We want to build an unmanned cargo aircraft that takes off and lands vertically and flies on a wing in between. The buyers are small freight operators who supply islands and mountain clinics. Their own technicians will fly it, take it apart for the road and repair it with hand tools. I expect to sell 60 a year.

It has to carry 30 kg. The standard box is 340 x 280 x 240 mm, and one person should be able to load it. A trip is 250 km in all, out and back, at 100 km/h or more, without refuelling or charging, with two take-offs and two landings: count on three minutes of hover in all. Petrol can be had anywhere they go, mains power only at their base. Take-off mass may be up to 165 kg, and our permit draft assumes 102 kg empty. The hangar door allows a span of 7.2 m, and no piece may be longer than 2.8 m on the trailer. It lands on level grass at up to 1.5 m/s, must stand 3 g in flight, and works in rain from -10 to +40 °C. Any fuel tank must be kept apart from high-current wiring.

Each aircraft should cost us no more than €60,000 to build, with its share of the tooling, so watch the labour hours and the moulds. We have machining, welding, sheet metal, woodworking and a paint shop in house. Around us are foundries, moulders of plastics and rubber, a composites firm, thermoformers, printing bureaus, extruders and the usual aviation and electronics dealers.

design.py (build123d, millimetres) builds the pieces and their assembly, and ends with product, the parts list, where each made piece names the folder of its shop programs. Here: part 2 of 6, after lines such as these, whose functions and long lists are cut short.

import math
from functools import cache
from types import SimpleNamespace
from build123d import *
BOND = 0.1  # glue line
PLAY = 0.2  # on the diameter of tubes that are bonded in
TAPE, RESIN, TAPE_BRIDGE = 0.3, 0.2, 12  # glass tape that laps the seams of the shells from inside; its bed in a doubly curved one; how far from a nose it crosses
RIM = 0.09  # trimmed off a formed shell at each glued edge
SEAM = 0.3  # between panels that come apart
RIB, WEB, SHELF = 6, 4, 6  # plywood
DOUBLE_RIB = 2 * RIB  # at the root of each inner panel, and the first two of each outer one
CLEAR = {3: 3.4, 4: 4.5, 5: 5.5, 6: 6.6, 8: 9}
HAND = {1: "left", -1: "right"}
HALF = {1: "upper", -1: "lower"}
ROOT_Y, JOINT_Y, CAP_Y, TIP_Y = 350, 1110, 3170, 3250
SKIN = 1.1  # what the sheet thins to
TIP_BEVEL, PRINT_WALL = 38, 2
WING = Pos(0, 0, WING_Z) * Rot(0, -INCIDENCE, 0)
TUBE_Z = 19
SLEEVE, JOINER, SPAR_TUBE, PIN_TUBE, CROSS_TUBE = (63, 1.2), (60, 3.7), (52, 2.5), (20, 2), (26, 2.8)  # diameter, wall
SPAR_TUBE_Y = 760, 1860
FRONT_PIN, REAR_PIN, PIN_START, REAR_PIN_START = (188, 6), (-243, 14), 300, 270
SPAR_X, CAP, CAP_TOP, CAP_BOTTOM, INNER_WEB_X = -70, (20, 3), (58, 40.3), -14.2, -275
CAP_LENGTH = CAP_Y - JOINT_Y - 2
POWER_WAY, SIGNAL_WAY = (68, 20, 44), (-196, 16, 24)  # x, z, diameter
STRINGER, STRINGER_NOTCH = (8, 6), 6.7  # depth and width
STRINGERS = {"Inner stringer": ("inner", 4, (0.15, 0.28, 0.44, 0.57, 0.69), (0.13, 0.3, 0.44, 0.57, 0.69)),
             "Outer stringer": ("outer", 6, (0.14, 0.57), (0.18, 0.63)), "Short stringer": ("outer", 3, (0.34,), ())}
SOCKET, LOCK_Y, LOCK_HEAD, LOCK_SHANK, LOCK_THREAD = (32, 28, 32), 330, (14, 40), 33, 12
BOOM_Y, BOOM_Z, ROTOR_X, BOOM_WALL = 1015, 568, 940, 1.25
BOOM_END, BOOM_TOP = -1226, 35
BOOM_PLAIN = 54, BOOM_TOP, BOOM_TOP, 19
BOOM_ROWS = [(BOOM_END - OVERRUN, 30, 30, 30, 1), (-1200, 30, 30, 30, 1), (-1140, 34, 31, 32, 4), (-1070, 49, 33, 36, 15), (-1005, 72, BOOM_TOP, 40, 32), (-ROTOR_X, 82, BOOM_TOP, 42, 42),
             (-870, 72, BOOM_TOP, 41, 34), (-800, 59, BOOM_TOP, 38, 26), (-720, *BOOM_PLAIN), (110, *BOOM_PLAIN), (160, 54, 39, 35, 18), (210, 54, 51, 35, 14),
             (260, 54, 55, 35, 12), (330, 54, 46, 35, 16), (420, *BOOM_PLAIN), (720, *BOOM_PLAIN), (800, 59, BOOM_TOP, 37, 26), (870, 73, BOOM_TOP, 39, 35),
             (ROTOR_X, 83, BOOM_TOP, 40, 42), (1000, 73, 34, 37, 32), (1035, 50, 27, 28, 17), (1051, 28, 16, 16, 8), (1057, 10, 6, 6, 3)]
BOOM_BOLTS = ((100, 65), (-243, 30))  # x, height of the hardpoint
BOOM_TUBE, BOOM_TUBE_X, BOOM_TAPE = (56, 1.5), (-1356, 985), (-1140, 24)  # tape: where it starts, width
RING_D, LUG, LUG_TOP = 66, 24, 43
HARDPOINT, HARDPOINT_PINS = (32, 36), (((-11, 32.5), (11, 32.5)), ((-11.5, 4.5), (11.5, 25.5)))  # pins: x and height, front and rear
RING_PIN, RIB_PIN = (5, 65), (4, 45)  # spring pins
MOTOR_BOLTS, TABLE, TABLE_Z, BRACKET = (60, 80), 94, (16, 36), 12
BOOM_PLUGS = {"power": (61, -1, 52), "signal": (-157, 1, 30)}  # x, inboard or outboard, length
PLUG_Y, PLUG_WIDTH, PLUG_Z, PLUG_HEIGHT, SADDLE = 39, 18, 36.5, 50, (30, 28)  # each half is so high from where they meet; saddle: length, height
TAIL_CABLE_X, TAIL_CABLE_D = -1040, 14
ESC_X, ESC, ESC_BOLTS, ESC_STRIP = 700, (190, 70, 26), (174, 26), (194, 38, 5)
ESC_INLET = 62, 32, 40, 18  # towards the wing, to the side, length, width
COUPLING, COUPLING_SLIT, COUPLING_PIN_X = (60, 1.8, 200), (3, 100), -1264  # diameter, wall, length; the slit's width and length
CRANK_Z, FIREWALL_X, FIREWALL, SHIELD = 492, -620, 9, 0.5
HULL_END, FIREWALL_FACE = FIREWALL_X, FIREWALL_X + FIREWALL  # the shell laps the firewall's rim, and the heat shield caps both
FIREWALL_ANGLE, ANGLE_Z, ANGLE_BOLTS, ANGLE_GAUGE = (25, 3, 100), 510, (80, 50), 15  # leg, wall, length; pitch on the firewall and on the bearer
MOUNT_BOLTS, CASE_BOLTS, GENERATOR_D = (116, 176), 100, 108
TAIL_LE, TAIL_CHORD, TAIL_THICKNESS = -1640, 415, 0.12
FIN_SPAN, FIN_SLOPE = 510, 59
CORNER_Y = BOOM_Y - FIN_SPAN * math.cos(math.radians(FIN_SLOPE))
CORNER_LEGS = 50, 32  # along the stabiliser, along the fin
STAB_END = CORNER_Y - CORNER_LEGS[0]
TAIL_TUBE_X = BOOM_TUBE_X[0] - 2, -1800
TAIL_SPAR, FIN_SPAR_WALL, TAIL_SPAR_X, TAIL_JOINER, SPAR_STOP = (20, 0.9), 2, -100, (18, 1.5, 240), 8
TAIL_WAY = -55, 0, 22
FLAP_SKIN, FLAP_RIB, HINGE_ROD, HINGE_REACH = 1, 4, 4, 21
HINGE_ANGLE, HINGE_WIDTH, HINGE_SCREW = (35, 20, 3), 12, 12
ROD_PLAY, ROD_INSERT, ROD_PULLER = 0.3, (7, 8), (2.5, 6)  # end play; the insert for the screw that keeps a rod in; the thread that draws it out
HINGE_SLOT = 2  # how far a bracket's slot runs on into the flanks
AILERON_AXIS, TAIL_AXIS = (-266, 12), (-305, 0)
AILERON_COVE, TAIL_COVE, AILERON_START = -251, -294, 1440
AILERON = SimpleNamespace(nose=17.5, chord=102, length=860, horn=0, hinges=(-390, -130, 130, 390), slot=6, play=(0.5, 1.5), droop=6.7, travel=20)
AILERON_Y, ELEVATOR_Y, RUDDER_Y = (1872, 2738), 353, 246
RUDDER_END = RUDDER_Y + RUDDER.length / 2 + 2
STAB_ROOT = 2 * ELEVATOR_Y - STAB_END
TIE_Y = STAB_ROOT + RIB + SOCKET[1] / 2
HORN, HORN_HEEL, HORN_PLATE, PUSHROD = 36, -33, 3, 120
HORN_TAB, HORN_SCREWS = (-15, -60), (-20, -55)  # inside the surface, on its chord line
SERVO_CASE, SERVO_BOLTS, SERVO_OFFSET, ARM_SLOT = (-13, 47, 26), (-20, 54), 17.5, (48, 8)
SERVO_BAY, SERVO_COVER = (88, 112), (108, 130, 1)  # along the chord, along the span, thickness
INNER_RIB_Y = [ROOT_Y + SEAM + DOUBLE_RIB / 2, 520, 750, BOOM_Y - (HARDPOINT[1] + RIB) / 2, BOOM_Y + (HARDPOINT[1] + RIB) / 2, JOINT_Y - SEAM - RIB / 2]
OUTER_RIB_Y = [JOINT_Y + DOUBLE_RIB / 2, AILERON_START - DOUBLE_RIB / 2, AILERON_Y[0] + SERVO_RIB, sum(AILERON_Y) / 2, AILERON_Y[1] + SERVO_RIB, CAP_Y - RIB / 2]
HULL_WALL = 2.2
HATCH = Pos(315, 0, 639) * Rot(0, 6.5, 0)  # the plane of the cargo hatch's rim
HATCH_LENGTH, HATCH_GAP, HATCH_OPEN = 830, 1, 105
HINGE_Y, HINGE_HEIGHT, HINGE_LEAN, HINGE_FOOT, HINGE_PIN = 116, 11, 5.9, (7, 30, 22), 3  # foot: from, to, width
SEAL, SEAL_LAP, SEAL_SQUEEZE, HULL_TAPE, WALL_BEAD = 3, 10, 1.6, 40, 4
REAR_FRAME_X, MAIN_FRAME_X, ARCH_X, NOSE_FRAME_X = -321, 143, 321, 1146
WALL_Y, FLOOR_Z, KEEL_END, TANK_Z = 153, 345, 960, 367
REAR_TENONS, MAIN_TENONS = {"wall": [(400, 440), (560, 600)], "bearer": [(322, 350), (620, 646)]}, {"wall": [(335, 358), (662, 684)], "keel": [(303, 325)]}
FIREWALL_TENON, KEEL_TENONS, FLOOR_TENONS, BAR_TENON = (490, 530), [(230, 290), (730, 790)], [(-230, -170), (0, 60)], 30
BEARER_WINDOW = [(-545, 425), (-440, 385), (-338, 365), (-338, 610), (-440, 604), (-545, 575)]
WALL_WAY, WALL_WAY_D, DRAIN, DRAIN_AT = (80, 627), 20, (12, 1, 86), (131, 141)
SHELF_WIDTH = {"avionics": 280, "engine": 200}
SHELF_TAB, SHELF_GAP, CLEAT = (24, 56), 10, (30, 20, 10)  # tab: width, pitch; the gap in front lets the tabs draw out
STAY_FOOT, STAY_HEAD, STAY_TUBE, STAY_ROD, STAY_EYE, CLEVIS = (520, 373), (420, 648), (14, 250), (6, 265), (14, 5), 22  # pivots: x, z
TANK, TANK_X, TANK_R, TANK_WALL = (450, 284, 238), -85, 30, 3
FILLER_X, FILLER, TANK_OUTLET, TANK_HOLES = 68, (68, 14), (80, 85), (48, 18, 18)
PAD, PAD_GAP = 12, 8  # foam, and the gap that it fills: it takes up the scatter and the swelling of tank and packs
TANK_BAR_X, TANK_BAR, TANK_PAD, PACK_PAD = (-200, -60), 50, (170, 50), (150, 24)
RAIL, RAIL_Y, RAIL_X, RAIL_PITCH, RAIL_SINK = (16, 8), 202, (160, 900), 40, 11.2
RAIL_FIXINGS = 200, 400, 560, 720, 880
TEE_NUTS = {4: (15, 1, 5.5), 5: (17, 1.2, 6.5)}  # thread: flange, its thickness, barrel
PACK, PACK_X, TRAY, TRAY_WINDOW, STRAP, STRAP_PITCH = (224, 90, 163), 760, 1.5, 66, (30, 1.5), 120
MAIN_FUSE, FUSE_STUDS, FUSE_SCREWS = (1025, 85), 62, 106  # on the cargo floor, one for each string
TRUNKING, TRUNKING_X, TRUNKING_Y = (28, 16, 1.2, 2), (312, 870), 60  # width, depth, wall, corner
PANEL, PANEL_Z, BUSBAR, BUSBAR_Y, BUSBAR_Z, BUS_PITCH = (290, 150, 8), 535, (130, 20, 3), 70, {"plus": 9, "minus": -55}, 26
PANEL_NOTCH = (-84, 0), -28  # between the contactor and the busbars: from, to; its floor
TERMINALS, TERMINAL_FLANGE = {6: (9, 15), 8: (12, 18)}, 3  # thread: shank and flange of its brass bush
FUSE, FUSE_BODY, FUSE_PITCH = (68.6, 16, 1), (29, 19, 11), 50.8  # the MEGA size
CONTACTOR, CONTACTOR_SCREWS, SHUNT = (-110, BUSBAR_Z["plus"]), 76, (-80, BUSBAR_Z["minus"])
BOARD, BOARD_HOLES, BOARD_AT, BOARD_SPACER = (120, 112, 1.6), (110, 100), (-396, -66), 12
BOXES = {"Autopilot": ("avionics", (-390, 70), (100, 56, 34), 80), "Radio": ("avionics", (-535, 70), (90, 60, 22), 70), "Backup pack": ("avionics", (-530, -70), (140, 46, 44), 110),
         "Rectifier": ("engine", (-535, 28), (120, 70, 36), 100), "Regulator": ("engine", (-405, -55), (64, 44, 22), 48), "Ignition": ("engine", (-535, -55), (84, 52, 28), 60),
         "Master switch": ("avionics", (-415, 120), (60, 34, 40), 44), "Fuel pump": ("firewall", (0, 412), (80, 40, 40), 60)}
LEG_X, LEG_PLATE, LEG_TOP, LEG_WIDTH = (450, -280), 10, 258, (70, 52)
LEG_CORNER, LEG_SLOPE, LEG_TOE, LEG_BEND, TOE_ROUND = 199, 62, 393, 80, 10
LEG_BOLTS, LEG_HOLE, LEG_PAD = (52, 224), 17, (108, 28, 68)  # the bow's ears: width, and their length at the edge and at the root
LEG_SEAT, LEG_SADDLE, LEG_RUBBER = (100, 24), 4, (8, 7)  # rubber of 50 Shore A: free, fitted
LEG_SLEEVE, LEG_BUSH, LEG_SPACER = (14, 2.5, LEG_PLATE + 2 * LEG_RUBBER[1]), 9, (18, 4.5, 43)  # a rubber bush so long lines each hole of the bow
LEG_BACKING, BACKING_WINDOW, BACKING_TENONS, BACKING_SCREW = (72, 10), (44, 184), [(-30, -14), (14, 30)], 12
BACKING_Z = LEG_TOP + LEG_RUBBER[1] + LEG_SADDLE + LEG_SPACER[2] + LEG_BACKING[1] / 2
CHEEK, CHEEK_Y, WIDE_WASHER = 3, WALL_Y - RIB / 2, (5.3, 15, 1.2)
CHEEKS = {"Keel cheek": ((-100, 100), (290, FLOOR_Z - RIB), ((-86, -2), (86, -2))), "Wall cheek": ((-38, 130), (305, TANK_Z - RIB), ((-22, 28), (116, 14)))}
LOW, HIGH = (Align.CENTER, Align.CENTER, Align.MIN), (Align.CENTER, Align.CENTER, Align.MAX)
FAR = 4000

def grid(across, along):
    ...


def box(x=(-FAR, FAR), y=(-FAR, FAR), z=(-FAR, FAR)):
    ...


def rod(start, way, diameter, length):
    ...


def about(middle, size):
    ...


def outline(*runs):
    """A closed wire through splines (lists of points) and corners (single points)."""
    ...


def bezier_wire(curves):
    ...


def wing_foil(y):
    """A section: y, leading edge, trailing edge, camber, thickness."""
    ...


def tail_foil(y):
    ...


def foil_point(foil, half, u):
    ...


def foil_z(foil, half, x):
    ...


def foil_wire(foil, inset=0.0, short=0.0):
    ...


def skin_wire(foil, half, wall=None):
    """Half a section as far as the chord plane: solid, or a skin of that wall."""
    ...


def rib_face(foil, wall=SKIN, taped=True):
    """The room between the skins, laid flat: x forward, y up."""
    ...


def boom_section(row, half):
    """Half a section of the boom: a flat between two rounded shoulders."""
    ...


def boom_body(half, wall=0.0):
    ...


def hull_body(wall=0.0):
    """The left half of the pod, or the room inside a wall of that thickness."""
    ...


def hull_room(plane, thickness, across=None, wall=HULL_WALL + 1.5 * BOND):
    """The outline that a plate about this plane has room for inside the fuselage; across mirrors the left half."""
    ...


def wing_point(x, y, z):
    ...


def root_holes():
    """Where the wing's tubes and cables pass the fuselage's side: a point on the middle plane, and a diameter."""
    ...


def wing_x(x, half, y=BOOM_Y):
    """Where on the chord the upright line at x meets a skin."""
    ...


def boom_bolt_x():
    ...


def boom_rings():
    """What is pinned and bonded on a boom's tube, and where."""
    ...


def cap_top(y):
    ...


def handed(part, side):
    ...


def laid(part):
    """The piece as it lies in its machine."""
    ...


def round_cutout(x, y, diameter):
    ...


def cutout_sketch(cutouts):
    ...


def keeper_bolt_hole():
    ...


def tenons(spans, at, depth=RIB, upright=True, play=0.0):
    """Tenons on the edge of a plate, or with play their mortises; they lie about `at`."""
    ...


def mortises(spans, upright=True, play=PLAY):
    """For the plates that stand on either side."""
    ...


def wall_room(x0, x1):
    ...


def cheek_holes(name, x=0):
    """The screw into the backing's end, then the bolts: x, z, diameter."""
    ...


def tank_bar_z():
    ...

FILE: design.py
def make_bay_wall():
    """Carries the wing's sleeve and cross tube and the rear leg, and backs the rear hatch's seal."""
    (sleeve, _), *_, (cross, _) = root_holes()
    with BuildPart() as wall:
        with BuildSketch():
            add(wall_room(REAR_FRAME_X + RIB / 2, MAIN_FRAME_X - RIB / 2))
            add([tenons(REAR_TENONS["wall"], REAR_FRAME_X), tenons(MAIN_TENONS["wall"], MAIN_FRAME_X)])
            add(round_holes(cheek_holes("Wall cheek", LEG_X[1])), mode=Mode.SUBTRACT)
            add(round_holes([(sleeve.X, sleeve.Z, SLEEVE[0] + PLAY), (cross.X, cross.Z, CROSS_TUBE[0] + PLAY), (*WALL_WAY, WALL_WAY_D), keeper_bolt_hole()]), mode=Mode.SUBTRACT)
            add(tenons(FLOOR_TENONS, TANK_Z - RIB / 2, upright=False, play=PLAY), mode=Mode.SUBTRACT)
            add(tenons([about(x, BAR_TENON) for x in TANK_BAR_X], tank_bar_z(), upright=False, play=PLAY), mode=Mode.SUBTRACT)
            with Locations((-70, 327), (55, 327)):  # under the tank's floor
                SlotOverall(100, 32, mode=Mode.SUBTRACT)
        extrude(amount=RIB / 2, both=True)
    return wall.part


def make_wall_bead(side):
    """The paste that beds a wall's square edge in the sloping belly."""
    with BuildPart() as bead:
        add(hull_body(HULL_WALL + BOND / 2))
        add(box((LEG_X[1] + LEG_BACKING[0] / 2, MAIN_FRAME_X - RIB), (WALL_Y - RIB, WALL_Y + RIB / 3), (0, TANK_Z)), mode=Mode.INTERSECT)
        add([hull_body(HULL_WALL + WALL_BEAD), ribs_at(WALL_Y) * make_bay_wall()], mode=Mode.SUBTRACT)
    return handed(bead.part, side)


def make_engine_bearer():
    """Carries the engine's thrust and weight from the firewall into a wall of the tank's bay."""
    with BuildPart() as bearer:
        with BuildSketch():
            add(wall_room(FIREWALL_FACE, REAR_FRAME_X - RIB / 2))
            add([tenons(REAR_TENONS["bearer"], REAR_FRAME_X), tenons([FIREWALL_TENON], FIREWALL_FACE - (FIREWALL - 1) / 2, FIREWALL - 1)])
            with BuildLine():
                FilletPolyline(*BEARER_WINDOW, radius=18, close=True)
            make_face(mode=Mode.SUBTRACT)
            with Locations([(FIREWALL_FACE + ANGLE_GAUGE, z) for z in about(ANGLE_Z, ANGLE_BOLTS[1])]):
                Circle(CLEAR[5] / 2, mode=Mode.SUBTRACT)
        extrude(amount=RIB / 2, both=True)
    return bearer.part


def make_keel():
    with BuildPart() as keel:
        with BuildSketch():
            add(wall_room(MAIN_FRAME_X + RIB / 2, KEEL_END))
            split(bisect_by=Plane.XZ.offset(RIB - FLOOR_Z))
            add([tenons(MAIN_TENONS["keel"], MAIN_FRAME_X), tenons(KEEL_TENONS, FLOOR_Z - RIB / 2, upright=False)])
            add(round_holes(cheek_holes("Keel cheek", LEG_X[0])), mode=Mode.SUBTRACT)
        extrude(amount=RIB / 2, both=True)
    return keel.part


def rail_holes():
    """Along the rail: its fixing screws, and the tapped holes for tray, stay and lashing eyes."""
    return RAIL_FIXINGS, range(RAIL_X[0] + 60, RAIL_X[1] - 50, RAIL_PITCH)


def rail_screws():
    return [(x, side * RAIL_Y) for x in RAIL_FIXINGS for side in HAND]


def fuse_screws():
    return [(x, side * MAIN_FUSE[1]) for side in HAND for x in about(MAIN_FUSE[0], FUSE_SCREWS)]


def make_trunking():
    """Bonded under the cargo floor."""
    width, depth, wall, corner = TRUNKING
    with BuildPart() as trunking:
        with BuildSketch(Plane.YZ.offset(TRUNKING_X[0])):
            RectangleRounded(width, depth, corner)
            RectangleRounded(width - 2 * wall, depth - 2 * wall, corner - wall, mode=Mode.SUBTRACT)
        extrude(amount=TRUNKING_X[1] - TRUNKING_X[0])
    return trunking.part


def make_cargo_floor():
    with BuildPart() as floor:
        with BuildSketch():
            add(hull_room(Plane.XY.offset(FLOOR_Z - RIB / 2), RIB, Plane((0, 0, 0), z_dir=(0, 1, 0))))
            with Locations(((MAIN_FRAME_X + NOSE_FRAME_X) / 2, 0)):
                Rectangle(NOSE_FRAME_X - MAIN_FRAME_X - RIB, FAR, mode=Mode.INTERSECT)
            add(mortises(KEEL_TENONS, upright=False), mode=Mode.SUBTRACT)
            with Locations(rail_screws(), fuse_screws()):
                Circle((TEE_NUTS[5][2] + BOND) / 2, mode=Mode.SUBTRACT)
            with Locations([(x, y) for x in (370, 530) for y in (-112, 0, 112)]):
                Circle(32, mode=Mode.SUBTRACT)
            with Locations([(PACK_X - 20, y) for y in (-110, 0, 110)]):  # the tray bridges these
                SlotOverall(230, 60, mode=Mode.SUBTRACT)
            with Locations((TRUNKING_X[0] - 70, 0)):  # the pack leads come up at both ends of their trunking
                RectangleRounded(130, 240, 25, mode=Mode.SUBTRACT)
            with Locations((TRUNKING_X[1] + 48, 0)):
                RectangleRounded(86, 220, 25, mode=Mode.SUBTRACT)
            with Locations((MAIN_FUSE[0] + 20, 0)):
                RectangleRounded(130, 100, 25, mode=Mode.SUBTRACT)
        extrude(amount=RIB / 2, both=True)
    return floor.part


def make_tank_floor():
    """Closed, but for a drain in each front corner."""
    with BuildPart() as floor:
        with BuildSketch():
            with Locations(((REAR_FRAME_X + MAIN_FRAME_X) / 2, 0)):
                Rectangle(MAIN_FRAME_X - REAR_FRAME_X - RIB, 2 * WALL_Y - RIB)
            add([tenons(FLOOR_TENONS, side * WALL_Y, upright=False) for side in HAND])
            add(round_holes([(DRAIN_AT[0], side * DRAIN_AT[1], DRAIN[0] + PLAY) for side in HAND]), mode=Mode.SUBTRACT)
        extrude(amount=RIB / 2, both=True)
    return floor.part


def make_tank_bar():
    with BuildPart() as bar:
        with BuildSketch():
            Rectangle(TANK_BAR, 2 * WALL_Y - RIB)
            Rectangle(BAR_TENON, 2 * WALL_Y + RIB)
        extrude(amount=RIB / 2, both=True)
    return bar.part


def sill_plane():
    return Plane(HATCH * Pos(0, 0, -RIB / 2))


def make_sill():
    """The lip inside the cargo opening, and the fuselage's upper longeron."""
    with BuildPart() as sill:
        with BuildSketch():
            add(room := hull_room(sill_plane(), RIB))
            add(Pos(0, -26) * room, mode=Mode.SUBTRACT)
            with Locations((HATCH_LENGTH / 2, 150)):
                Rectangle(HATCH_LENGTH - 24, 400, align=(Align.CENTER, Align.MIN), mode=Mode.INTERSECT)
        extrude(amount=RIB / 2, both=True)
    return sill.part


def box_screws(name):
    (x, y), pitch = BOXES[name][1], BOXES[name][3]
    return [(x + dx, y) for dx in about(0, pitch)]


def board_screws():
    return [(BOARD_AT[0] + x, BOARD_AT[1] + y) for x, y in grid(*BOARD_HOLES)]


def shelf_screws(which):
    return [(REAR_FRAME_X - RIB / 2 - CLEAT[0] + 10, y) for y in about(0, SHELF_WIDTH[which] - CLEAT[1])]


def make_shelf(which):
    """Tabs at the back, two screws in front: it lifts out through the rear hatch with all that is on it."""
    x0, x1 = FIREWALL_FACE, REAR_FRAME_X - RIB / 2 - SHELF_GAP
    with BuildPart() as shelf:
        with BuildSketch():
            with Locations(((x0 + x1) / 2, 0)):
                Rectangle(x1 - x0, SHELF_WIDTH[which])
                SlotOverall(166, 22, mode=Mode.SUBTRACT)
            with Locations([(x0, y) for y in about(0, SHELF_TAB[1])]):
                RectangleRounded(2 * (FIREWALL - 1), SHELF_TAB[0], 3)
            with Locations([at for name in BOXES if BOXES[name][0] == which for at in box_screws(name)], shelf_screws(which)):
                Circle(CLEAR[4] / 2, mode=Mode.SUBTRACT)
            if which == "avionics":
                with Locations(board_screws()):
                    Circle(CLEAR[3] / 2, mode=Mode.SUBTRACT)
                with Locations([(x0, y) for y in about(0, SHELF_WIDTH[which])]):  # round the firewall's angles
                    RectangleRounded(60, 44, 6, mode=Mode.SUBTRACT)
            else:
                with Locations([(x0, y) for y in about(0, MOUNT_BOLTS[0])]):  # round the mounts' nuts
                    RectangleRounded(40, 26, 6, mode=Mode.SUBTRACT)
        extrude(amount=SHELF / 2, both=True)
    return shelf.part


def make_cleat():
    """Bonded to the rear frame, under a shelf."""
    with BuildPart() as cleat:
        Box(*CLEAT, align=(Align.MIN, Align.CENTER, Align.MAX))
        with Locations((10, 0)):
            Hole(2)
    return cleat.part


def tank_body(wall=0.0):
    with BuildPart() as body:
        Box(*(size - 2 * wall for size in TANK))
        fillet(body.edges(), TANK_R - wall)
        with Locations((FILLER_X - TANK_X, 0, 0)):
            Cylinder(FILLER[0] / 2 - wall, TANK[2] / 2 + FILLER[1] - wall, align=LOW)
        fillet(body.edges().filter_by(lambda edge: edge.is_closed).sort_by(Axis.Z)[0], 4 + wall)
        fillet(body.edges().group_by(Axis.Z)[-1], 7 - wall)
    return body.part


def tank_ports():
    """The seats of the bosses for the filler, the pickup and the level sender. All lie ahead of the wing's sleeve."""
    return [Plane((FILLER_X - TANK_X, 0, TANK[2] / 2 + FILLER[1]))] + [Plane((TANK_OUTLET[0] - TANK_X, side * TANK_OUTLET[1], TANK[2] / 2)) for side in (-1, 1)]


def make_tank():
    with BuildPart() as tank:
        add(tank_body())
        add(tank_body(TANK_WALL), mode=Mode.SUBTRACT)
        for port, diameter in zip(tank_ports(), TANK_HOLES):
            with Locations(port):
                Hole(diameter / 2, 10)
    return tank.part


def make_pad(size):
    with BuildPart() as pad:
        with BuildSketch():
            RectangleRounded(*size, 8)
        extrude(amount=PAD / 2, both=True)
    return pad.part


def make_hinge_leaf(moving, side):
    """The pin lies along y and the foot leans with the crown; the open hatch rests against the fixed leaf's ears."""
    way, (near, far, width), stop = (1 if moving else -1), HINGE_FOOT, math.radians(HATCH_OPEN)
    crown = Pos(0, 0, -HINGE_HEIGHT) * Rot(-side * HINGE_LEAN, 0, 0)
    with BuildPart() as leaf:
        add(crown * box((way * near, way * far), about(0, width), (0, 3)))
        with BuildSketch(Plane.XZ):
            Circle(4.5)
            Polygon((way * near, 0.5 - HINGE_HEIGHT), (way * 22, 0.5 - HINGE_HEIGHT), (way * 22, 3 - HINGE_HEIGHT), (way * 13, 0), (0, 0), (0, -4), align=None)
            if not moving:
                Polygon((0, 0), (11 * math.cos(stop), 11 * math.sin(stop)), (-8, 9), (-13, 0), align=None)
        extrude(amount=4 if moving else width / 2, both=True)
        add(crown * box(z=(-FAR, 0)), mode=Mode.SUBTRACT)
        if moving:
            add(box((6, 11), about(0, width), (-4, 0)))
        else:
            add(box(x=(-near - 7, FAR), y=about(0, 8.6), z=(-5.5, FAR)), mode=Mode.SUBTRACT)
        add(rod((0, -width, 0), (0, 1, 0), HINGE_PIN + (0.3 if moving else BOND), 2 * width), mode=Mode.SUBTRACT)
    return leaf.part


def clevis_cuts():
    """The gap for the stay's eye, which lies at the origin, and the hole for its bolt."""
    return [box(y=about(0, STAY_EYE[1] + 0.6), z=about(0, 2 * 11)), rod((0, -CLEVIS, 0), (0, 1, 0), CLEAR[5], 2 * CLEVIS)]


def make_stay_foot():
    """Screwed to the left cargo rail."""
    base = FLOOR_Z + RAIL[1] - STAY_FOOT[1]
    with BuildPart() as foot:
        with BuildSketch(Plane.XZ):
            Circle(9)
            Polygon((-9, 0), (-12, base), (12, base), (9, 0), align=None)
        extrude(amount=CLEVIS / 2, both=True)
        add(box(about(0, RAIL_PITCH + 20), about(0, CLEVIS), (base, base + 5)))
        add(clevis_cuts(), mode=Mode.SUBTRACT)
        with Locations([(x, 0, base + 5) for x in about(0, RAIL_PITCH)]):
            Hole(CLEAR[5] / 2, 5)
    return foot.part


def make_stay_head():
    """Its pad is bonded inside the cargo hatch."""
    pivot = Pos(STAY_HEAD[0], RAIL_Y, STAY_HEAD[1]).inverse()
    with BuildPart() as head:
        add(box(about(0, 60), about(0, 40), (0, 50)))
        add(pivot * hull_body(HULL_WALL + 3), mode=Mode.SUBTRACT)
        with BuildSketch(Plane.XZ):
            Circle(9)
            Polygon((9, 0), (18, 50), (-18, 50), (-9, 0), align=None)
        extrude(amount=CLEVIS / 2, both=True)
        add(pivot * hull_body(HULL_WALL + 1.5 * BOND), mode=Mode.INTERSECT)
        add(clevis_cuts(), mode=Mode.SUBTRACT)
    return head.part


def make_rail():
    fixing, tapped = rail_holes()
    with BuildPart() as rail:
        with BuildSketch(Plane.YZ.offset(RAIL_X[0])):
            Rectangle(*RAIL, align=(Align.CENTER, Align.MAX))
        extrude(amount=RAIL_X[1] - RAIL_X[0])
        with Locations([(x, 0) for x in fixing]):
            CounterSinkHole(CLEAR[5] / 2, RAIL_SINK / 2, counter_sink_angle=90)
        with Locations([(x, 0) for x in tapped]):
            Hole(2.5)
    return rail.part


def bent_section(corners, thickness, radius):
    """The section of a sheet whose middle runs through these corners."""
    with BuildSketch() as section:
        with BuildLine() as middle:
            FilletPolyline(*corners, radius=radius + thickness / 2)
        make_face(middle.wire().offset_2d(thickness / 2, side=Side.LEFT, closed=False).edges() + middle.wire().offset_2d(thickness / 2, side=Side.RIGHT, closed=False).edges()
                  + [Edge.make_line(*(middle.wire() @ t + (middle.wire() % t).cross(Vector(0, 0, s * thickness / 2)) for s in (1, -1))) for t in (0, 1)])
    return section.sketch


def tray_corners():
    x = (PACK[0] + TRAY) / 2 + PAD_GAP
    return [(-x, 32), (-x, TRAY / 2), (x, TRAY / 2), (x, 32)]


def pack_y():
    return [(k - 1.5) * PACK[1] for k in range(4)]


def tray_windows():
    return [(x, y) for x in about(0, PACK[0] / 2) for y in pack_y()]


def make_battery_tray():
    with BuildPart() as tray:
        extrude(Plane.XZ * bent_section(tray_corners(), TRAY, TRAY), amount=RAIL_Y + RAIL[0] / 2, both=True)
        with Locations((0, 0, TRAY)):
            with GridLocations(STRAP_PITCH, 2 * RAIL_Y, 2, 2):
                Hole(CLEAR[5] / 2)
            with Locations(tray_windows()):
                Hole(TRAY_WINDOW / 2)
    return tray.part


def strap_corners():
    y, foot, top = 2 * PACK[1] + PAD_GAP + STRAP[1] / 2, STRAP[1] / 2, PACK[2] + PAD_GAP + STRAP[1] / 2
    return [(-RAIL_Y - 10, foot), (-y, foot), (-y, top), (y, top), (y, foot), (RAIL_Y + 10, foot)]


def make_battery_strap():
    with BuildPart() as strap:
        extrude(Plane.YZ * bent_section(strap_corners(), STRAP[1], STRAP[1]), amount=STRAP[0] / 2, both=True)
        with Locations([(0, side * RAIL_Y, STRAP[1]) for side in HAND]):
            Hole(CLEAR[5] / 2)
    return strap.part


def bus_holes():
    return [(k - 2) * BUS_PITCH for k in range(5)]


def terminals():
    """Brass bushes by their thread: the busbars' branches and the fuses' outer ends, and where the packs feed the bars."""
    branches = [(BUSBAR_Y + x, z) for z in (*BUSBAR_Z.values(), BUSBAR_Z["plus"] + FUSE_PITCH) for x in bus_holes()[1:]]
    return {6: branches, 8: [(BUSBAR_Y + bus_holes()[0], z) for z in BUSBAR_Z.values()]}


def panel_holes():
    """Tapped M5, for the feet of the contactor and the shunt."""
    return [(CONTACTOR[0], z) for z in about(CONTACTOR[1], CONTACTOR_SCREWS)] + [(y, SHUNT[1]) for y in about(SHUNT[0], FUSE_SCREWS)]


def make_power_panel():
    """It only holds the bushes in place: each joint is clamped metal to metal, between a screw's head and a bush's flange."""
    with BuildPart() as panel:
        with BuildSketch():
            RectangleRounded(*PANEL[:2], 10)
            with Locations((PANEL_NOTCH[0][0], PANEL_NOTCH[1])):
                RectangleRounded(PANEL_NOTCH[0][1] - PANEL_NOTCH[0][0], PANEL[1], 10, align=Align.MIN, mode=Mode.SUBTRACT)
            with Locations(panel_holes()):
                Circle(2.5, mode=Mode.SUBTRACT)
            add(round_holes([(*at, TERMINALS[size][0] + BOND) for size, places in terminals().items() for at in places]), mode=Mode.SUBTRACT)
        extrude(amount=PANEL[2] / 2, both=True)
    return panel.part


def make_busbar():
    with BuildPart() as bar:
        with BuildSketch():
            RectangleRounded(*BUSBAR[:2], 3)
            with Locations((bus_holes()[0], 0)):
                Circle(CLEAR[8] / 2, mode=Mode.SUBTRACT)
            with Locations([(x, 0) for x in bus_holes()[1:]]):
                Circle(CLEAR[6] / 2, mode=Mode.SUBTRACT)
        extrude(amount=BUSBAR[2] / 2, both=True)
    return bar.part


def make_servo_board():
    with BuildPart() as board:
        with BuildSketch():
            RectangleRounded(*BOARD[:2], 3)
            with Locations(grid(*BOARD_HOLES)):
                Circle(1.6, mode=Mode.SUBTRACT)
        extrude(amount=BOARD[2])
    return board.part


# ---------------------------------------------------------------- legs

def leg_corners():
    top, foot = LEG_TOP - LEG_PLATE / 2, LEG_PLATE / 2
    heel = LEG_CORNER + (top - foot) / math.tan(math.radians(LEG_SLOPE))
    return [(-LEG_TOE, foot), (-heel, foot), (-LEG_CORNER, top), (LEG_CORNER, top), (heel, foot), (LEG_TOE, foot)]


def leg_taper():
    """The heights between which a leg narrows."""
    return LEG_TOP - 60, 60


def leg_pad():
    """One of the four ears that make up for the bolt holes: across the leg, along it."""
    (width, edge, root), y = LEG_PAD, LEG_BOLTS[1] / 2
    return [(LEG_WIDTH[0] / 2, y - root / 2), (width / 2, y - edge / 2), (width / 2, y + edge / 2), (LEG_WIDTH[0] / 2, y + root / 2)]


def make_leg():
    """A spring bow: the pair take 165 kg at 1.9 m/s, with two thirds of it on the rotors, before they yield. Its bends are as wide as 7075 needs"""
    (wide, narrow), (upper, lower) = (w / 2 for w in LEG_WIDTH), leg_taper()
    with BuildPart() as leg:
        extrude(Plane.YZ * bent_section(leg_corners(), LEG_PLATE, LEG_BEND), amount=wide, both=True)
        for side in HAND:
            with BuildSketch(Plane.XZ):
                Polygon((side * wide, upper), (side * narrow, lower), (side * narrow, -1), (side * (wide + 1), -1), (side * (wide + 1), upper), align=None)
            extrude(amount=FAR, both=True, mode=Mode.SUBTRACT)
        fillet([edge for edge in leg.edges().filter_by(Axis.Z) if abs(edge.center().Y) > LEG_TOE - 1], TOE_ROUND)
        with BuildSketch(Plane.XY.offset(LEG_TOP)):
            Polygon(*leg_pad(), align=None)
            mirror(about=Plane.XZ)
            mirror(about=Plane.YZ)
        extrude(amount=LEG_PLATE, dir=(0, 0, -1))
        with Locations([(x, y, LEG_TOP) for x, y in grid(*LEG_BOLTS)]):
            Hole(LEG_HOLE / 2)
    return leg.part


def make_leg_seat(thickness, hole):
    """A saddle or a rubber pad."""
    with BuildPart() as seat:
        with BuildSketch():
            RectangleRounded(*LEG_SEAT, 6)
            add(round_holes([(x, 0, hole) for x in about(0, LEG_BOLTS[0])]), mode=Mode.SUBTRACT)
        extrude(amount=thickness / 2, both=True)
    return seat.part


def make_leg_saddle():
    return make_leg_seat(LEG_SADDLE, CLEAR[8])


def make_leg_rubber():
    return make_leg_seat(LEG_RUBBER[0], LEG_SLEEVE[0] + 2 * PLAY)


def backing_ends():
    return [Plane((0, side * (CHEEK_Y - CHEEK), 0), z_dir=(0, side, 0)) for side in HAND]


def make_leg_backing():
    with BuildPart() as plate:
        with BuildSketch():
            Rectangle(LEG_BACKING[0], 2 * (CHEEK_Y - CHEEK))
            add([tenons(BACKING_TENONS, side * (CHEEK_Y - CHEEK - BOND), 2 * CHEEK, upright=False) for side in HAND])
            RectangleRounded(*BACKING_WINDOW, 18, mode=Mode.SUBTRACT)
            with Locations(grid(*LEG_BOLTS)):
                Circle(4, mode=Mode.SUBTRACT)
        extrude(amount=LEG_BACKING[1] / 2, both=True)
        with Locations(backing_ends()):
            Hole(2.5, BACKING_SCREW + 2)
    return plate.part


def make_cheek(name):
    """Takes the twist of a leg's backing, and spreads it over the plywood."""
    (back, front), (bottom, top), _ = CHEEKS[name]
    with BuildPart() as cheek:
        with BuildSketch():
            with Locations((back, bottom)):
                RectangleRounded(front - back, top - bottom, 4, align=Align.MIN)
            add(tenons(BACKING_TENONS, BACKING_Z, LEG_BACKING[1], upright=False, play=PLAY), mode=Mode.SUBTRACT)
            add(round_holes(cheek_holes(name)), mode=Mode.SUBTRACT)
        extrude(amount=CHEEK / 2, both=True)
    return cheek.part

# ---------------------------------------------------------------- tubes

def tubes():
    """Each tube along its z: diameter, wall, length, and cross holes (z, diameter, way in, right through)."""
    front_lock, rear_lock = ([(LOCK_Y - start, CLEAR[6], (0, 1, 0), True)] for start in (PIN_START, REAR_PIN_START))
    boom_holes = [(COUPLING_PIN_X, CLEAR[5]), (TAIL_CABLE_X, TAIL_CABLE_D), *((x, RING_PIN[0]) for _, x in boom_rings())]
    rear_joint, tie = BOOM_Y - HARDPOINT[1] / 2, math.floor(2 * TIE_Y + SOCKET[1])
    fin_spar, fin_way = (TAIL_TUBE_X[0] - TAIL_LE - x for x in (TAIL_SPAR_X, TAIL_WAY[0]))
    return {"Centre sleeve": (*SLEEVE, 2 * ROOT_Y, []),
            "Wing sleeve": (*SLEEVE, JOINT_Y - ROOT_Y - 2 * SEAM, []),
            "Wing joiner": (*JOINER, 2 * (JOINT_Y - SEAM), []),
            "Spar tube": (*SPAR_TUBE, SPAR_TUBE_Y[1] - SPAR_TUBE_Y[0], []),
            "Front pin": (*PIN_TUBE, INNER_RIB_Y[1] + RIB - PIN_START, front_lock),
            "Inner rear spar": (*PIN_TUBE, rear_joint - REAR_PIN_START, rear_lock),
            "Cross tube": (*CROSS_TUBE, 2 * LOCK_Y - SOCKET[1], []),
            "Outer rear pin": (*PIN_TUBE, AILERON_START - rear_joint - 1, [(BOOM_Y - rear_joint - 1, CLEAR[8], (0, 1, 0), True)]),
            "Boom tube": (*BOOM_TUBE, BOOM_TUBE_X[1] - BOOM_TUBE_X[0], [(x - BOOM_TUBE_X[0], size, (1, 0, 0), True) for x, size in boom_holes]),
            "Tail tube": (*BOOM_TUBE, TAIL_TUBE_X[0] - TAIL_TUBE_X[1], [(fin_spar, TAIL_SPAR[0] + PLAY, (1, 0, 0), True), (fin_way, TAIL_CABLE_D, (1, 0, 0), False)]),
            "Fin spar": (TAIL_SPAR[0], FIN_SPAR_WALL, FIN_SPAN + 26 - SPAR_STOP, []),
            "Stabiliser spar": (*TAIL_SPAR, round(CORNER_Y) - SPAR_STOP - 1, []),
            "Tail joiner": (*TAIL_JOINER, []),
            "Tail tie": (*PIN_TUBE, tie, [(z, CLEAR[6], (0, 1, 0), True) for z in about(tie / 2, 2 * TIE_Y)]),
            "Leg spacer": (*LEG_SPACER, []),
            "Leg sleeve": (*LEG_SLEEVE, []),
            "Drain tube": (*DRAIN, []),
            "Hinge pin": (HINGE_PIN, None, HINGE_FOOT[2], []),
            "Aileron rod": (HINGE_ROD, None, CAP_Y - AILERON_START, []),
            "Elevator rod": (HINGE_ROD, None, round(STAB_END - STAB_ROOT, 1), []),
            "Rudder rod": (HINGE_ROD, None, RUDDER_END - CORNER_LEGS[1], [])}


# Chamfers on both ends of what is pushed into a bore.
LEAD_IN = {"Wing joiner": 2, "Spar tube": 1.5, "Front pin": 1, "Inner rear spar": 1, "Outer rear pin": 1, "Boom tube": 0.8, "Tail joiner": 0.8, "Tail tie": 1, "Aileron rod": 0.5, "Elevator rod": 0.5, "Rudder rod": 0.5}


def puller_thread(name):
    """In the end of a hinge rod that can be reached."""
    length, (size, depth) = tubes()[name][2], ROD_PULLER
    return [tapped(size, (0, 0, length), (0, 0, length - depth))]


def make_tube(name):
    diameter, wall, length, holes = tubes()[name]
    with BuildPart() as tube:
        with BuildSketch():
            Circle(diameter / 2)
            if wall:
                Circle(diameter / 2 - wall, mode=Mode.SUBTRACT)
        extrude(amount=length)
        if name in LEAD_IN:
            chamfer(tube.edges().filter_by(GeomType.CIRCLE).group_by(SortBy.RADIUS)[-1], LEAD_IN[name])
        if name.endswith("rod"):
            with Locations((0, 0, length)):
                Hole(ROD_PULLER[0] / 2, ROD_PULLER[1] + 1)
        for z, size, way, through in holes:
            with Locations(Plane(Vector(0, 0, z) - Vector(way) * diameter / 2, z_dir=-Vector(way))):
                Hole(size / 2, diameter if through else diameter / 2)
    return tube.part


# ---------------------------------------------------------------- wing

def panel_span(panel):
    return (ROOT_Y + SEAM, JOINT_Y - SEAM) if panel == "inner" else (JOINT_Y, CAP_Y - RIM)


def servo_bay(axis, flap, y):
    """The opening through which a servo is changed."""
    return axis[0] + PUSHROD + sum(SERVO_BOLTS) / 2, y + flap.horn, *SERVO_BAY, 6


def cover_seat(foil_at, axis, y):
    """The plane that touches the lower skin over a servo's bay; z points away from the skin."""
    x, reach = axis[0] + PUSHROD + sum(SERVO_BOLTS) / 2, SERVO_COVER[0] / 2

    def skin(dx, dy):
        return Vector(x + dx, y + dy, foil_z(foil_at(y + dy), -1, x + dx))

    chordwise, spanwise = skin(reach, 0) - skin(-reach, 0), skin(0, reach) - skin(0, -reach)
    return Plane(skin(0, 0), chordwise, spanwise.cross(chordwise)).offset(BOND / 2)


def tail_cover_radius():
    seat, reach = cover_seat(tail_foil, TAIL_AXIS, 0), SERVO_COVER[0] / 2
    sag = sum(foil_z(tail_foil(0), -1, seat.origin.X + dx) for dx in (-reach, reach)) / 2 - foil_z(tail_foil(0), -1, seat.origin.X)
    return round(reach ** 2 / 2 / sag, -1)


def cover_slot(flap):
    """Where the servo's arm passes the cover."""
    return 24 * math.tan(math.radians(flap.droop)) - sum(SERVO_BOLTS) / 2, 0, *ARM_SLOT, 3


def make_servo_cover(flap, radius=None):
    """Flat under the wing, rolled to the tail's section."""
    length, width, thickness = SERVO_COVER
    with BuildPart() as cover:
        extrude(cutout_sketch([(0, 0, length, width, 8)]), amount=5, both=True)
        extrude(cutout_sketch([cover_slot(flap)]), amount=5, both=True, mode=Mode.SUBTRACT)
        if radius:
            with BuildSketch(Plane.XZ), Locations((0, -radius)):
                Circle(radius + thickness)
                Circle(radius, mode=Mode.SUBTRACT)
            extrude(amount=width, both=True, mode=Mode.INTERSECT)
        else:
            add(box(z=(0, thickness)), mode=Mode.INTERSECT)
    return cover.part


def socket_back():
    """From the boom's middle to the ribs' outer faces, on which its two sockets are bonded."""
    return HARDPOINT[1] / 2 + RIB


def skin_cutouts(panel, half):
    """What is routed out of a wing skin: x, y, length, width, corner radius."""
    if panel == "outer":
        bay = [(AILERON_COVE - 100, AILERON_START + 1000, 200, 2000, 4)]
        return bay + [servo_bay(AILERON_AXIS, AILERON, y) for y in AILERON_Y if half < 0]
    if half > 0:
        return [round_cutout(wing_x(x, 1), BOOM_Y, 18) for x in boom_bolt_x()]
    return [(wing_x(x, -1), BOOM_Y, LUG + 4, LUG + 4, 3) for x in boom_bolt_x()] + [
        (wing_x(x, -1), BOOM_Y + way * (PLUG_Y + PLUG_WIDTH / 2 + socket_back()) / 2, length + 4, PLUG_Y + PLUG_WIDTH / 2 - socket_back() + 2, 2) for x, way, length in BOOM_PLUGS.values()]


def make_wing_skin(panel, half, side):
    root, end = panel_span(panel)
    with BuildPart() as skin:
        loft([Face(skin_wire(wing_foil(y), half, SKIN)) for y in (root, (root + end) / 2, end)])
        add(box(z=about(0, 2 * RIM)), mode=Mode.SUBTRACT)
        extrude(cutout_sketch(skin_cutouts(panel, half)), amount=100, both=True, mode=Mode.SUBTRACT)
    return handed(skin.part, side)


def servo_seat(axis):
    """The window and the two screw holes that a rib has for its servo."""
    x, z = axis[0] + PUSHROD, axis[1]
    with BuildSketch() as seat:
        with Locations((x + sum(SERVO_CASE[:2]) / 2, z)):
            Rectangle(SERVO_CASE[1] - SERVO_CASE[0] + 0.6, SERVO_CASE[2] + 0.6)
        with Locations([(x + dx, z) for dx in SERVO_BOLTS]):
            Circle(CLEAR[4] / 2)
    return seat.sketch


def lightening(foil, x):
    """A hole midway between the skins: x, z, diameter."""
    top, bottom = foil_z(foil, 1, x), foil_z(foil, -1, x)
    return x, (top + bottom) / 2, round(0.6 * (top - bottom))


def round_holes(holes):
    with BuildSketch() as sketch:
        for x, z, diameter in holes:
            with Locations((x, z)):
                Circle(diameter / 2)
    return sketch.sketch


def under_skin(y, half, share):
    """A point a glue line inside a skin, and the way out from there."""
    foil, u = wing_foil(y), math.sqrt(share)
    along = (foil_point(foil, half, u + 1e-6) - foil_point(foil, half, u)).normalized()
    outward = Vector(along.Z, 0, -along.X) * half
    return foil_point(foil, half, u) - outward * (SKIN + BOND), outward


def rib_stations(panel):
    return INNER_RIB_Y if panel == "inner" else OUTER_RIB_Y


def stringer_lines(name):
    return [(half, share) for half, shares in zip(HALF, STRINGERS[name][2:]) for share in shares]


def stringer_ribs(name):
    """The ribs that are notched for it. The inner panel's stringers butt on their first and last, which carry the boom's twist."""
    panel, last = STRINGERS[name][:2]
    return range(2, last) if panel == "inner" else range(1, last + 1)


def stringer_ends(name):
    """On the faces of the ribs that it butts on, or 1 short of the far faces of those that it lies in."""
    panel, last = STRINGERS[name][:2]
    root, end = (rib_stations(panel)[k] for k in (0, last - 1))
    return (root + DOUBLE_RIB / 2, end - RIB / 2) if panel == "inner" else (root - DOUBLE_RIB / 2 + 1, end + RIB / 2 - 1)


def stringer_length(name):
    root, end = stringer_ends(name)
    return math.floor(end - root)


def stringer_places(name):
    """A line of equal shares of the chord is straight, so each stringer lies on its skin from end to end."""
    places = []
    for half, share in stringer_lines(name):
        (root, outward), (end, _) = (under_skin(y, half, share) for y in stringer_ends(name))
        along = (end - root).normalized()
        places.append(Plane((root + end) / 2, outward - along * outward.dot(along), along).location)
    return places


def make_stringer(name):
    with BuildPart() as stringer:
        with BuildSketch():
            Rectangle(*STRINGER, align=(Align.MAX, Align.CENTER))
        extrude(amount=stringer_length(name) / 2, both=True)
    return stringer.part


def stringer_notches(panel, k):
    spare = BOND if panel == "outer" and outer_rib_thickness(k) > RIB else 0  # a stringer slants through a double rib
    with BuildSketch() as notches:
        for name in (name for name, row in STRINGERS.items() if row[0] == panel and k in stringer_ribs(name)):
            for at, outward in (under_skin(rib_stations(panel)[k - 1], *line) for line in stringer_lines(name)):
                with Locations(Pos(at.X, at.Z) * Rot(0, 0, math.degrees(math.atan2(outward.Z, outward.X)))):
                    Rectangle(2 * (STRINGER[0] + BOND + spare), STRINGER_NOTCH + 2 * spare)
    return notches.sketch


def hardpoint_pins():
    """In the axes of a rib: x, z, diameter."""
    places = [(WING.inverse() * Pos(x + dx, 0, BOOM_Z + LUG_TOP + dz)).position for x, pins in zip(boom_bolt_x(), HARDPOINT_PINS) for dx, dz in pins]
    return [(at.X, at.Z, RIB_PIN[0]) for at in places]


def halving(y):
    """The height at which the inner panel's web and a rib pass through each other."""
    return round(lightening(wing_foil(y), INNER_WEB_X)[1])


def inner_rib_thickness(k):
    return DOUBLE_RIB if k == 1 else RIB


def make_inner_rib(k):
    """Ribs 1 to 6 of the inner panel."""
    y, thickness = INNER_RIB_Y[k - 1] if k else ROOT_Y, inner_rib_thickness(k)
    foil = wing_foil(y + thickness / 2)
    holes = [(0, TUBE_Z, SLEEVE[0] + PLAY), (*REAR_PIN, PIN_TUBE[0] + PLAY), SIGNAL_WAY] + [(*FRONT_PIN, PIN_TUBE[0] + PLAY)] * (k <= 2) + [POWER_WAY] * (k <= 3)
    holes += [lightening(foil, x) for x in (-75, -150, 125)[:2 + (k < 6)]] * (k in (2, 3, 6)) + hardpoint_pins() * (k in (4, 5))
    with BuildPart() as rib:
        with BuildSketch():
            add(rib_face(foil, SKIN if k else PRINT_WALL, taped=k > 0))
            add(round_holes(holes), mode=Mode.SUBTRACT)
            if k in stringer_ribs("Inner stringer"):
                add(stringer_notches("inner", k), mode=Mode.SUBTRACT)
            if k:
                with Locations((INNER_WEB_X, halving(y))):
                    Rectangle(WEB + PLAY, 100, align=(Align.CENTER, Align.MIN), mode=Mode.SUBTRACT)
        extrude(amount=thickness / 2, both=True)
    return rib.part


def web_outline(foils, x):
    """A web between the skins, with its thinner face at x; its own x runs along the span."""
    return [(foil[0], foil_z(foil, half, x) - half * (SKIN + BOND)) for half in (-1, 1) for foil in foils[::-half]]


def make_inner_web():
    """Closes the inner panel's torsion box."""
    with BuildPart() as web:
        with BuildSketch():
            Polygon(*web_outline([wing_foil(y) for y in panel_span("inner")], INNER_WEB_X - WEB / 2), align=None)
            for k, y in enumerate(INNER_RIB_Y, 1):
                with Locations((y, halving(y))):
                    Rectangle(inner_rib_thickness(k) + PLAY, 100, align=(Align.CENTER, Align.MAX), mode=Mode.SUBTRACT)
        extrude(amount=WEB / 2, both=True)
    return web.part


def outer_rib_thickness(k):
    """The first two pass the spar tube's load into the panel."""
    return DOUBLE_RIB if k <= 2 else RIB


def make_outer_rib(k):
    """Ribs 1 to 6 of the outer panel, halved into the spar"""
    y, thickness = OUTER_RIB_Y[k - 1], outer_rib_thickness(k)
    foil, has_servo = wing_foil(y + thickness / 2), k in (3, 5)
    holes = [(0, TUBE_Z, SPAR_TUBE[0] + PLAY), lightening(foil, 60)] if y < SPAR_TUBE_Y[1] else [lightening(foil, (foil[1] + SPAR_X) / 2)]
    holes += [(*REAR_PIN, PIN_TUBE[0] + PLAY)] * (k <= 2) + [SIGNAL_WAY] * (k <= 4) + [lightening(foil, -128)] * (not has_servo)
    with BuildPart() as rib:
        with BuildSketch():
            add(rib_face(foil))
            add(round_holes(holes), mode=Mode.SUBTRACT)
            add(stringer_notches("outer", k), mode=Mode.SUBTRACT)
            if has_servo:
                add(servo_seat(AILERON_AXIS), mode=Mode.SUBTRACT)
            if y > AILERON_START:
                with Locations((AILERON_AXIS[0] + HINGE_REACH + WEB, 0)):
                    Rectangle(200, 200, align=(Align.MAX, Align.CENTER), mode=Mode.SUBTRACT)
            with Locations((SPAR_X, (cap_top(y) + CAP_BOTTOM) / 2)):
                Rectangle(WEB + PLAY, 100, align=(Align.CENTER, Align.MIN), mode=Mode.SUBTRACT)
            with Locations((SPAR_X, cap_top(y) - CAP[1] - BOND)):
                Rectangle(CAP[0] + PLAY, 50, align=(Align.CENTER, Align.MIN), mode=Mode.SUBTRACT)
            with Locations((SPAR_X, CAP_BOTTOM + CAP[1] + BOND)):
                Rectangle(CAP[0] + PLAY, 50, align=(Align.CENTER, Align.MAX), mode=Mode.SUBTRACT)
        extrude(amount=thickness / 2, both=True)
    return rib.part


def make_spar_web():
    """x runs along the span"""
    bottom = CAP_BOTTOM + CAP[1]
    with BuildPart() as web:
        with BuildSketch():
            Polygon((JOINT_Y, bottom), (CAP_Y, bottom), (CAP_Y, cap_top(CAP_Y) - CAP[1]), (JOINT_Y, cap_top(JOINT_Y) - CAP[1]), align=None)
            for k, y in enumerate(OUTER_RIB_Y, 1):
                with Locations((y, (cap_top(y) + CAP_BOTTOM) / 2)):
                    Rectangle(outer_rib_thickness(k) + PLAY, 100, align=(Align.CENTER, Align.MAX), mode=Mode.SUBTRACT)
            places = [a + (b - a) * k / 4 for a, b in zip(OUTER_RIB_Y[2:], OUTER_RIB_Y[3:]) for k in (1, 2, 3)]
            with Locations([(y, (cap_top(y) + CAP_BOTTOM) / 2) for y in places]):
                Circle(12, mode=Mode.SUBTRACT)
        extrude(amount=WEB / 2, both=True)
    return web.part


def make_spar_cap():
    with BuildPart() as cap:
        with BuildSketch():
            Rectangle(*CAP)
        extrude(amount=CAP_LENGTH)
    return cap.part


def make_cap_bead(half, side):
    """The paste that beds a skin on its spar cap."""
    def section(y):
        cap = cap_top(y) if half > 0 else CAP_BOTTOM
        skin = [(x, y, foil_z(wing_foil(y), half, x) - half * (SKIN + BOND / 2)) for x in about(SPAR_X, CAP[0])]
        return Face(outline(*skin, *((x, y, cap) for x, _, _ in skin[::-1])))

    with BuildPart() as bead:
        loft([section(JOINT_Y + 1 + CAP_LENGTH * k / 4) for k in range(5)])
    return handed(bead.part, side)


def hinge_web(foils, axis, flap, middles):
    """The rear spar that carries the hinges: each bracket passes through a slot, and is screwed by its foot."""
    wall = HINGE_ANGLE[2]
    with BuildPart() as web:
        with BuildSketch():
            Polygon(*web_outline(foils, axis[0] + HINGE_REACH), align=None)
            with Locations([(y + dy, axis[1]) for y in middles for dy in flap.hinges]):
                with Locations((wall / 2 + BOND, 0)):
                    Rectangle(WEB, HINGE_WIDTH + PLAY, align=(Align.MAX, Align.CENTER), mode=Mode.SUBTRACT)
                with Locations((HINGE_SCREW - wall / 2, 0)):
                    Circle(CLEAR[3] / 2, mode=Mode.SUBTRACT)
        extrude(amount=WEB / 2, both=True)
    return web.part


def make_aileron_web():
    return hinge_web([wing_foil(y) for y in (AILERON_START, CAP_Y)], AILERON_AXIS, AILERON, AILERON_Y)


SKEW = Rot(0, 45, 0)  # long printed pieces lie corner to corner in the printer


def tip_body(wall=0.0):
    """The wing runs on, rounds off in plan and is cut under."""
    foils = []
    for dy, nose, heel in ((wall, 0, 0), (30, 1, 0.5), (55, 7, 4), (75, 20, 12), (92, 42, 26)):
        y, lead, trail, camber, thickness = wing_foil(CAP_Y + dy)
        swell = (lead - trail) / (lead - nose - trail - heel)
        foils.append((y, lead - nose, trail + heel, camber * swell, thickness * swell))
    lean = math.radians(TIP_BEVEL)
    under = Plane((0, TIP_Y, 40), z_dir=(0, math.cos(lean), -math.sin(lean))).offset(-wall)
    return Solid.make_loft([foil_wire(foil, wall, 10 * wall) for foil in foils]).cut(under * box(z=(0, FAR)))


def rod_way(mouth, way):
    """A tube through a printed end cap, and its bore: the seat of an insert, and the way out for a hinge rod and its screw."""
    return rod(mouth, way, ROD_INSERT[0] + 5, 100), rod(mouth, way, ROD_INSERT[0], 100)


def make_wing_tip(side):
    tube, bore = rod_way((AILERON_AXIS[0], CAP_Y, AILERON_AXIS[1]), (0, 1, 0))
    with BuildPart() as tip:
        add(tip_body())
        add(tip_body(PRINT_WALL).cut(tube), mode=Mode.SUBTRACT)
        for x in (-20, -130, -190):  # powder escapes
            add(rod((x, CAP_Y - 1, 13), (0, 1, 0), 24, PRINT_WALL + 2), mode=Mode.SUBTRACT)
        add(bore, mode=Mode.SUBTRACT)
    return laid(SKEW * Pos(0, -side * CAP_Y, 0) * handed(tip.part, side))


def make_pin_socket():
    """Takes a wing's pin or the tail's tie behind a root rib."""
    with BuildPart() as socket:
        Box(*SOCKET)
        with Locations(Plane.XZ.offset(SOCKET[1] / 2)):
            Hole((PIN_TUBE[0] + PLAY) / 2)
        with Locations((0, 0, SOCKET[2] / 2)):
            Hole(3)
            Hole(CLEAR[6] / 2, SOCKET[2] / 2)
    return socket.part


def make_lock_screw():
    diameter, height = LOCK_HEAD
    with BuildPart() as screw:
        Cylinder(diameter / 2, height, align=LOW)
        chamfer(screw.edges().group_by(Axis.Z)[-1], 1)
        Cylinder(3, LOCK_SHANK, align=HIGH)
        chamfer(screw.edges().group_by(Axis.Z)[0], 0.7)
    return screw.part


def hardpoint_bores(k):
    """Heights of the rear one's bore for the pin, or of the front one's two lightening holes."""
    return [wing_point(REAR_PIN[0], 0, REAR_PIN[1]).Z - BOOM_Z - LUG_TOP] if k else [18, BOOM_BOLTS[k][1] - 18]


def make_hardpoint(k):
    """Stands on a boom's lug, pinned and bonded between two ribs."""
    height = BOOM_BOLTS[k][1]
    with BuildPart() as block:
        Box(*HARDPOINT, height, align=LOW)
        with Locations((0, 0, height)):
            Hole(CLEAR[8] / 2)
        with Locations(Plane.XZ.offset(HARDPOINT[1] / 2)):
            with Locations([(0, z) for z in hardpoint_bores(k)]):
                Hole((PIN_TUBE[0] + PLAY) / 2)
            with Locations(list(HARDPOINT_PINS[k])):
                Hole(RIB_PIN[0] / 2)
    return block.part


# ---------------------------------------------------------------- control surfaces

def flap_flank(flap):
    """The angle at which the flanks close in on the trailing edge, and their length."""
    angle = math.asin((flap.nose - FLAP_SKIN - BOND) / flap.chord)
    return angle, flap.chord * math.cos(angle)


def flap_section(flap, inset, short=0.0):
    angle, flank = flap_flank(flap)
    radius, flank = flap.nose - inset, flank - short
    start = Vector(-math.sin(angle), math.cos(angle)) * radius
    end = start - Vector(math.cos(angle), math.sin(angle)) * flank
    with BuildSketch() as section:
        with BuildLine():
            ThreePointArc(start, (radius, 0), (start.X, -start.Y))
            Polyline(start, end, (end.X, -end.Y), (start.X, -start.Y))
        make_face()
    return section.sketch


def horn_slot(flap):
    """From where the lower flank leaves the nose: the slot's two ends."""
    angle = flap_flank(flap)[0]
    return [(-x - flap.nose * math.sin(angle)) / math.cos(angle) + spare for x, spare in zip(HORN_TAB, (-0.4, 0.6))]


def make_flap_skin(flap, side=1):
    angle = flap_flank(flap)[0]
    flank = Plane(Vector(-math.sin(angle), 0, -math.cos(angle)) * flap.nose, (-math.cos(angle), 0, math.sin(angle)), (-math.sin(angle), 0, -math.cos(angle)))
    with BuildPart() as skin:
        extrude(Plane.XZ * flap_section(flap, 0), amount=flap.length / 2, both=True)
        extrude(Plane.XZ * flap_section(flap, FLAP_SKIN, -0.3), amount=flap.length / 2, both=True, mode=Mode.SUBTRACT)
        for y in flap.hinges:
            add(box(x=(-flap.nose * math.sin(angle) - HINGE_SLOT, FAR), y=about(side * y, flap.slot)), mode=Mode.SUBTRACT)
        add(flank * box(horn_slot(flap), about(side * flap.horn, HORN_PLATE + 0.4), (-2, 1)), mode=Mode.SUBTRACT)
    return skin.part


def make_flap_rib(flap):
    with BuildPart() as rib:
        with BuildSketch():
            add(flap_section(flap, FLAP_SKIN + BOND, 18))
            Circle((HINGE_ROD + PLAY) / 2, mode=Mode.SUBTRACT)
            add(round_holes([(x, 0, CLEAR[3]) for x in HORN_SCREWS]), mode=Mode.SUBTRACT)
        extrude(amount=FLAP_RIB / 2, both=True)
    return rib.part


def make_horn():
    """x = y = 0 is the hinge line; the tab fills its slot in the skin, and is screwed and bonded to a rib."""
    front, back = HORN_TAB
    with BuildPart() as horn:
        with BuildSketch():
            Polygon((front, 4.5), (back, 4.5), (back, -7.5), (HORN_HEEL, -12), (HORN_HEEL, -22), (-3, -HORN - 5), (3, -HORN + 5), (front, -20), align=None)
            add(round_holes([(x, 0, 3) for x in HORN_SCREWS]), mode=Mode.SUBTRACT)
            with Locations((0, -HORN)):
                Circle(6)
                Circle(1.5, mode=Mode.SUBTRACT)
        extrude(amount=HORN_PLATE / 2, both=True)
    return horn.part


def hinge_eye():
    """From a bracket's back to its rod."""
    return HINGE_ANGLE[2] + WEB + HINGE_REACH


def make_hinge_bracket():
    """A slice of angle: its foot lies ahead of the rear spar, its leg passes through, and the hinge rod runs along y."""
    long, short, wall = HINGE_ANGLE
    with BuildPart() as bracket:
        with BuildSketch():
            Polygon((0, 0), (long, 0), (long, wall), (wall, wall), (wall, short), (0, short), align=None)
        extrude(amount=HINGE_WIDTH / 2, both=True)
        with Locations(Plane((hinge_eye(), wall, 0), z_dir=(0, 1, 0))):
            Hole((HINGE_ROD + PLAY) / 2)
        with Locations(Plane((wall, HINGE_SCREW, 0), z_dir=(1, 0, 0))):
            Hole(1.5)
    return bracket.part


# ---------------------------------------------------------------- booms

def boom_cutouts(half):
    """x, y, length, width, corner radius."""
    motors = [(end * ROTOR_X + dx, 0) for end in HAND for dx in about(0, MOTOR_BOLTS[0])]
    if half < 0:
        return [round_cutout(x, y, 12) for x, _ in motors for y in about(0, MOTOR_BOLTS[1])]  # reach the motors' screws
    cutouts = [(x, 0, BRACKET + 1, TABLE + 4, 2) for x, _ in motors] + [(x, 0, LUG + 2, LUG + 2, 2) for x in boom_bolt_x()]
    cutouts += [(x, side * PLUG_Y, length + 2, PLUG_WIDTH + 2, 2) for x, _, length in BOOM_PLUGS.values() for side in HAND]
    cutouts += [(end * (ESC_X - ESC_INLET[0]), side * ESC_INLET[1], *ESC_INLET[2:], 4) for end in HAND for side in HAND]
    return cutouts + [round_cutout(end * ESC_X + x, y, 5) for end in HAND for x, y in grid(*ESC_BOLTS)]


def make_boom_shell(half):
    with BuildPart() as shell:
        add(boom_body(half))
        add(boom_body(half, BOOM_WALL), mode=Mode.SUBTRACT)
        add(box(x=(BOOM_END + RIM, FAR), z=(half * RIM, half * FAR)), mode=Mode.INTERSECT)
        extrude(cutout_sketch(boom_cutouts(half)), amount=100, both=True, mode=Mode.SUBTRACT)
    return shell.part


def make_boom_tape():
    """Laps the seam between the shells, down both sides and across the nose."""
    (start, width), end = BOOM_TAPE, BOOM_ROWS[-1][0] - TAPE_BRIDGE
    with BuildPart() as tape:
        for half in HALF:
            add(boom_body(half, BOOM_WALL + RESIN).cut(boom_body(half, BOOM_WALL + RESIN + TAPE).cut(box(x=(end - TAPE, FAR)))))
        add(box(x=(start, end), z=about(0, width)), mode=Mode.INTERSECT)
    return tape.part


def make_plug_saddle():
    """Bonded to the boom's tube, and carries a plug."""
    with BuildPart() as saddle:
        add(box(about(0, SADDLE[0]), (BOOM_TUBE[0] / 2 - 6, PLUG_Y - PLUG_WIDTH / 2), about(0, SADDLE[1])))
        add(rod((-SADDLE[0], 0, 0), (1, 0, 0), BOOM_TUBE[0] + PLAY, 2 * SADDLE[0]), mode=Mode.SUBTRACT)
    return saddle.part


def make_boom_former():
    *sizes, flat = BOOM_PLAIN
    row = [*(size - BOOM_WALL - BOND for size in sizes), flat]
    with BuildPart() as former:
        with BuildSketch():
            for half in HALF:
                add(Plane.YZ.to_local_coords(Face(bezier_wire(boom_section((0, *row), half)))))
            Circle((BOOM_TUBE[0] + PLAY) / 2, mode=Mode.SUBTRACT)
            with Locations([(side * row[0], 0) for side in HAND]):
                RectangleRounded(38, 28, 4, mode=Mode.SUBTRACT)
        extrude(amount=RIB / 2, both=True)
    return former.part


def ring_sketch(width, bottom, top, root):
    """A ring for the boom tube with a table on it."""
    with BuildSketch() as ring:
        Circle(RING_D / 2)
        with Locations((0, bottom)):
            Rectangle(width, top - bottom, align=(Align.CENTER, Align.MIN))
        fillet(ring.vertices().filter_by(lambda v: abs(math.hypot(v.X, v.Y) - RING_D / 2) < 0.01 and v.Y > 1), root)
        fillet(ring.vertices().group_by(Axis.Y)[-1], 1)
        Circle((BOOM_TUBE[0] + PLAY) / 2, mode=Mode.SUBTRACT)
    return ring.sketch


def make_boom_lug():
    """Pinned and bonded on the boom tube."""
    with BuildPart() as lug:
        extrude(ring_sketch(LUG, 20, LUG_TOP, 6.5), amount=LUG / 2, both=True)
        with Locations(Plane((0, LUG_TOP, 0), z_dir=(0, 1, 0))):
            Hole(4, LUG_TOP)
        with Locations(Plane.YZ):
            Hole(RING_PIN[0] / 2)
    return lug.part


def make_motor_bracket():
    with BuildPart() as bracket:
        extrude(ring_sketch(TABLE, *TABLE_Z, 4), amount=BRACKET / 2, both=True)
        with Locations([Plane((x, TABLE_Z[1], 0), z_dir=(0, 1, 0)) for x in about(0, MOTOR_BOLTS[1])]):
            Hole(CLEAR[6] / 2)
        with Locations(Plane.YZ):
            Hole(RING_PIN[0] / 2)
    return bracket.part


def make_esc_strip():
    with BuildPart() as strip:
        with BuildSketch():
            RectangleRounded(*ESC_STRIP[:2], 4)
            SlotOverall(140, 18, mode=Mode.SUBTRACT)
            with Locations(grid(*ESC_BOLTS)):
                Circle(2, mode=Mode.SUBTRACT)
        extrude(amount=ESC_STRIP[2] / 2, both=True)
    return strip.part


def make_coupling():
    """Bonded on the tail tube. Two bands draw its slit end tight on the boom tube, and a cross bolt makes it safe."""
    (diameter, wall, length), (width, depth) = COUPLING, COUPLING_SLIT
    with BuildPart() as sleeve:
        with BuildSketch():
            Circle(diameter / 2)
            Circle(diameter / 2 - wall, mode=Mode.SUBTRACT)
        extrude(amount=length)
        with BuildSketch(Plane.YZ):  # on the underside
            SlotOverall(2 * depth, width, rotation=90)
        extrude(amount=diameter, mode=Mode.SUBTRACT)
        with Locations(Plane((0, diameter / 2, BOOM_END - COUPLING_PIN_X), z_dir=(0, 1, 0))):
            Hole(CLEAR[5] / 2)
    return sleeve.part
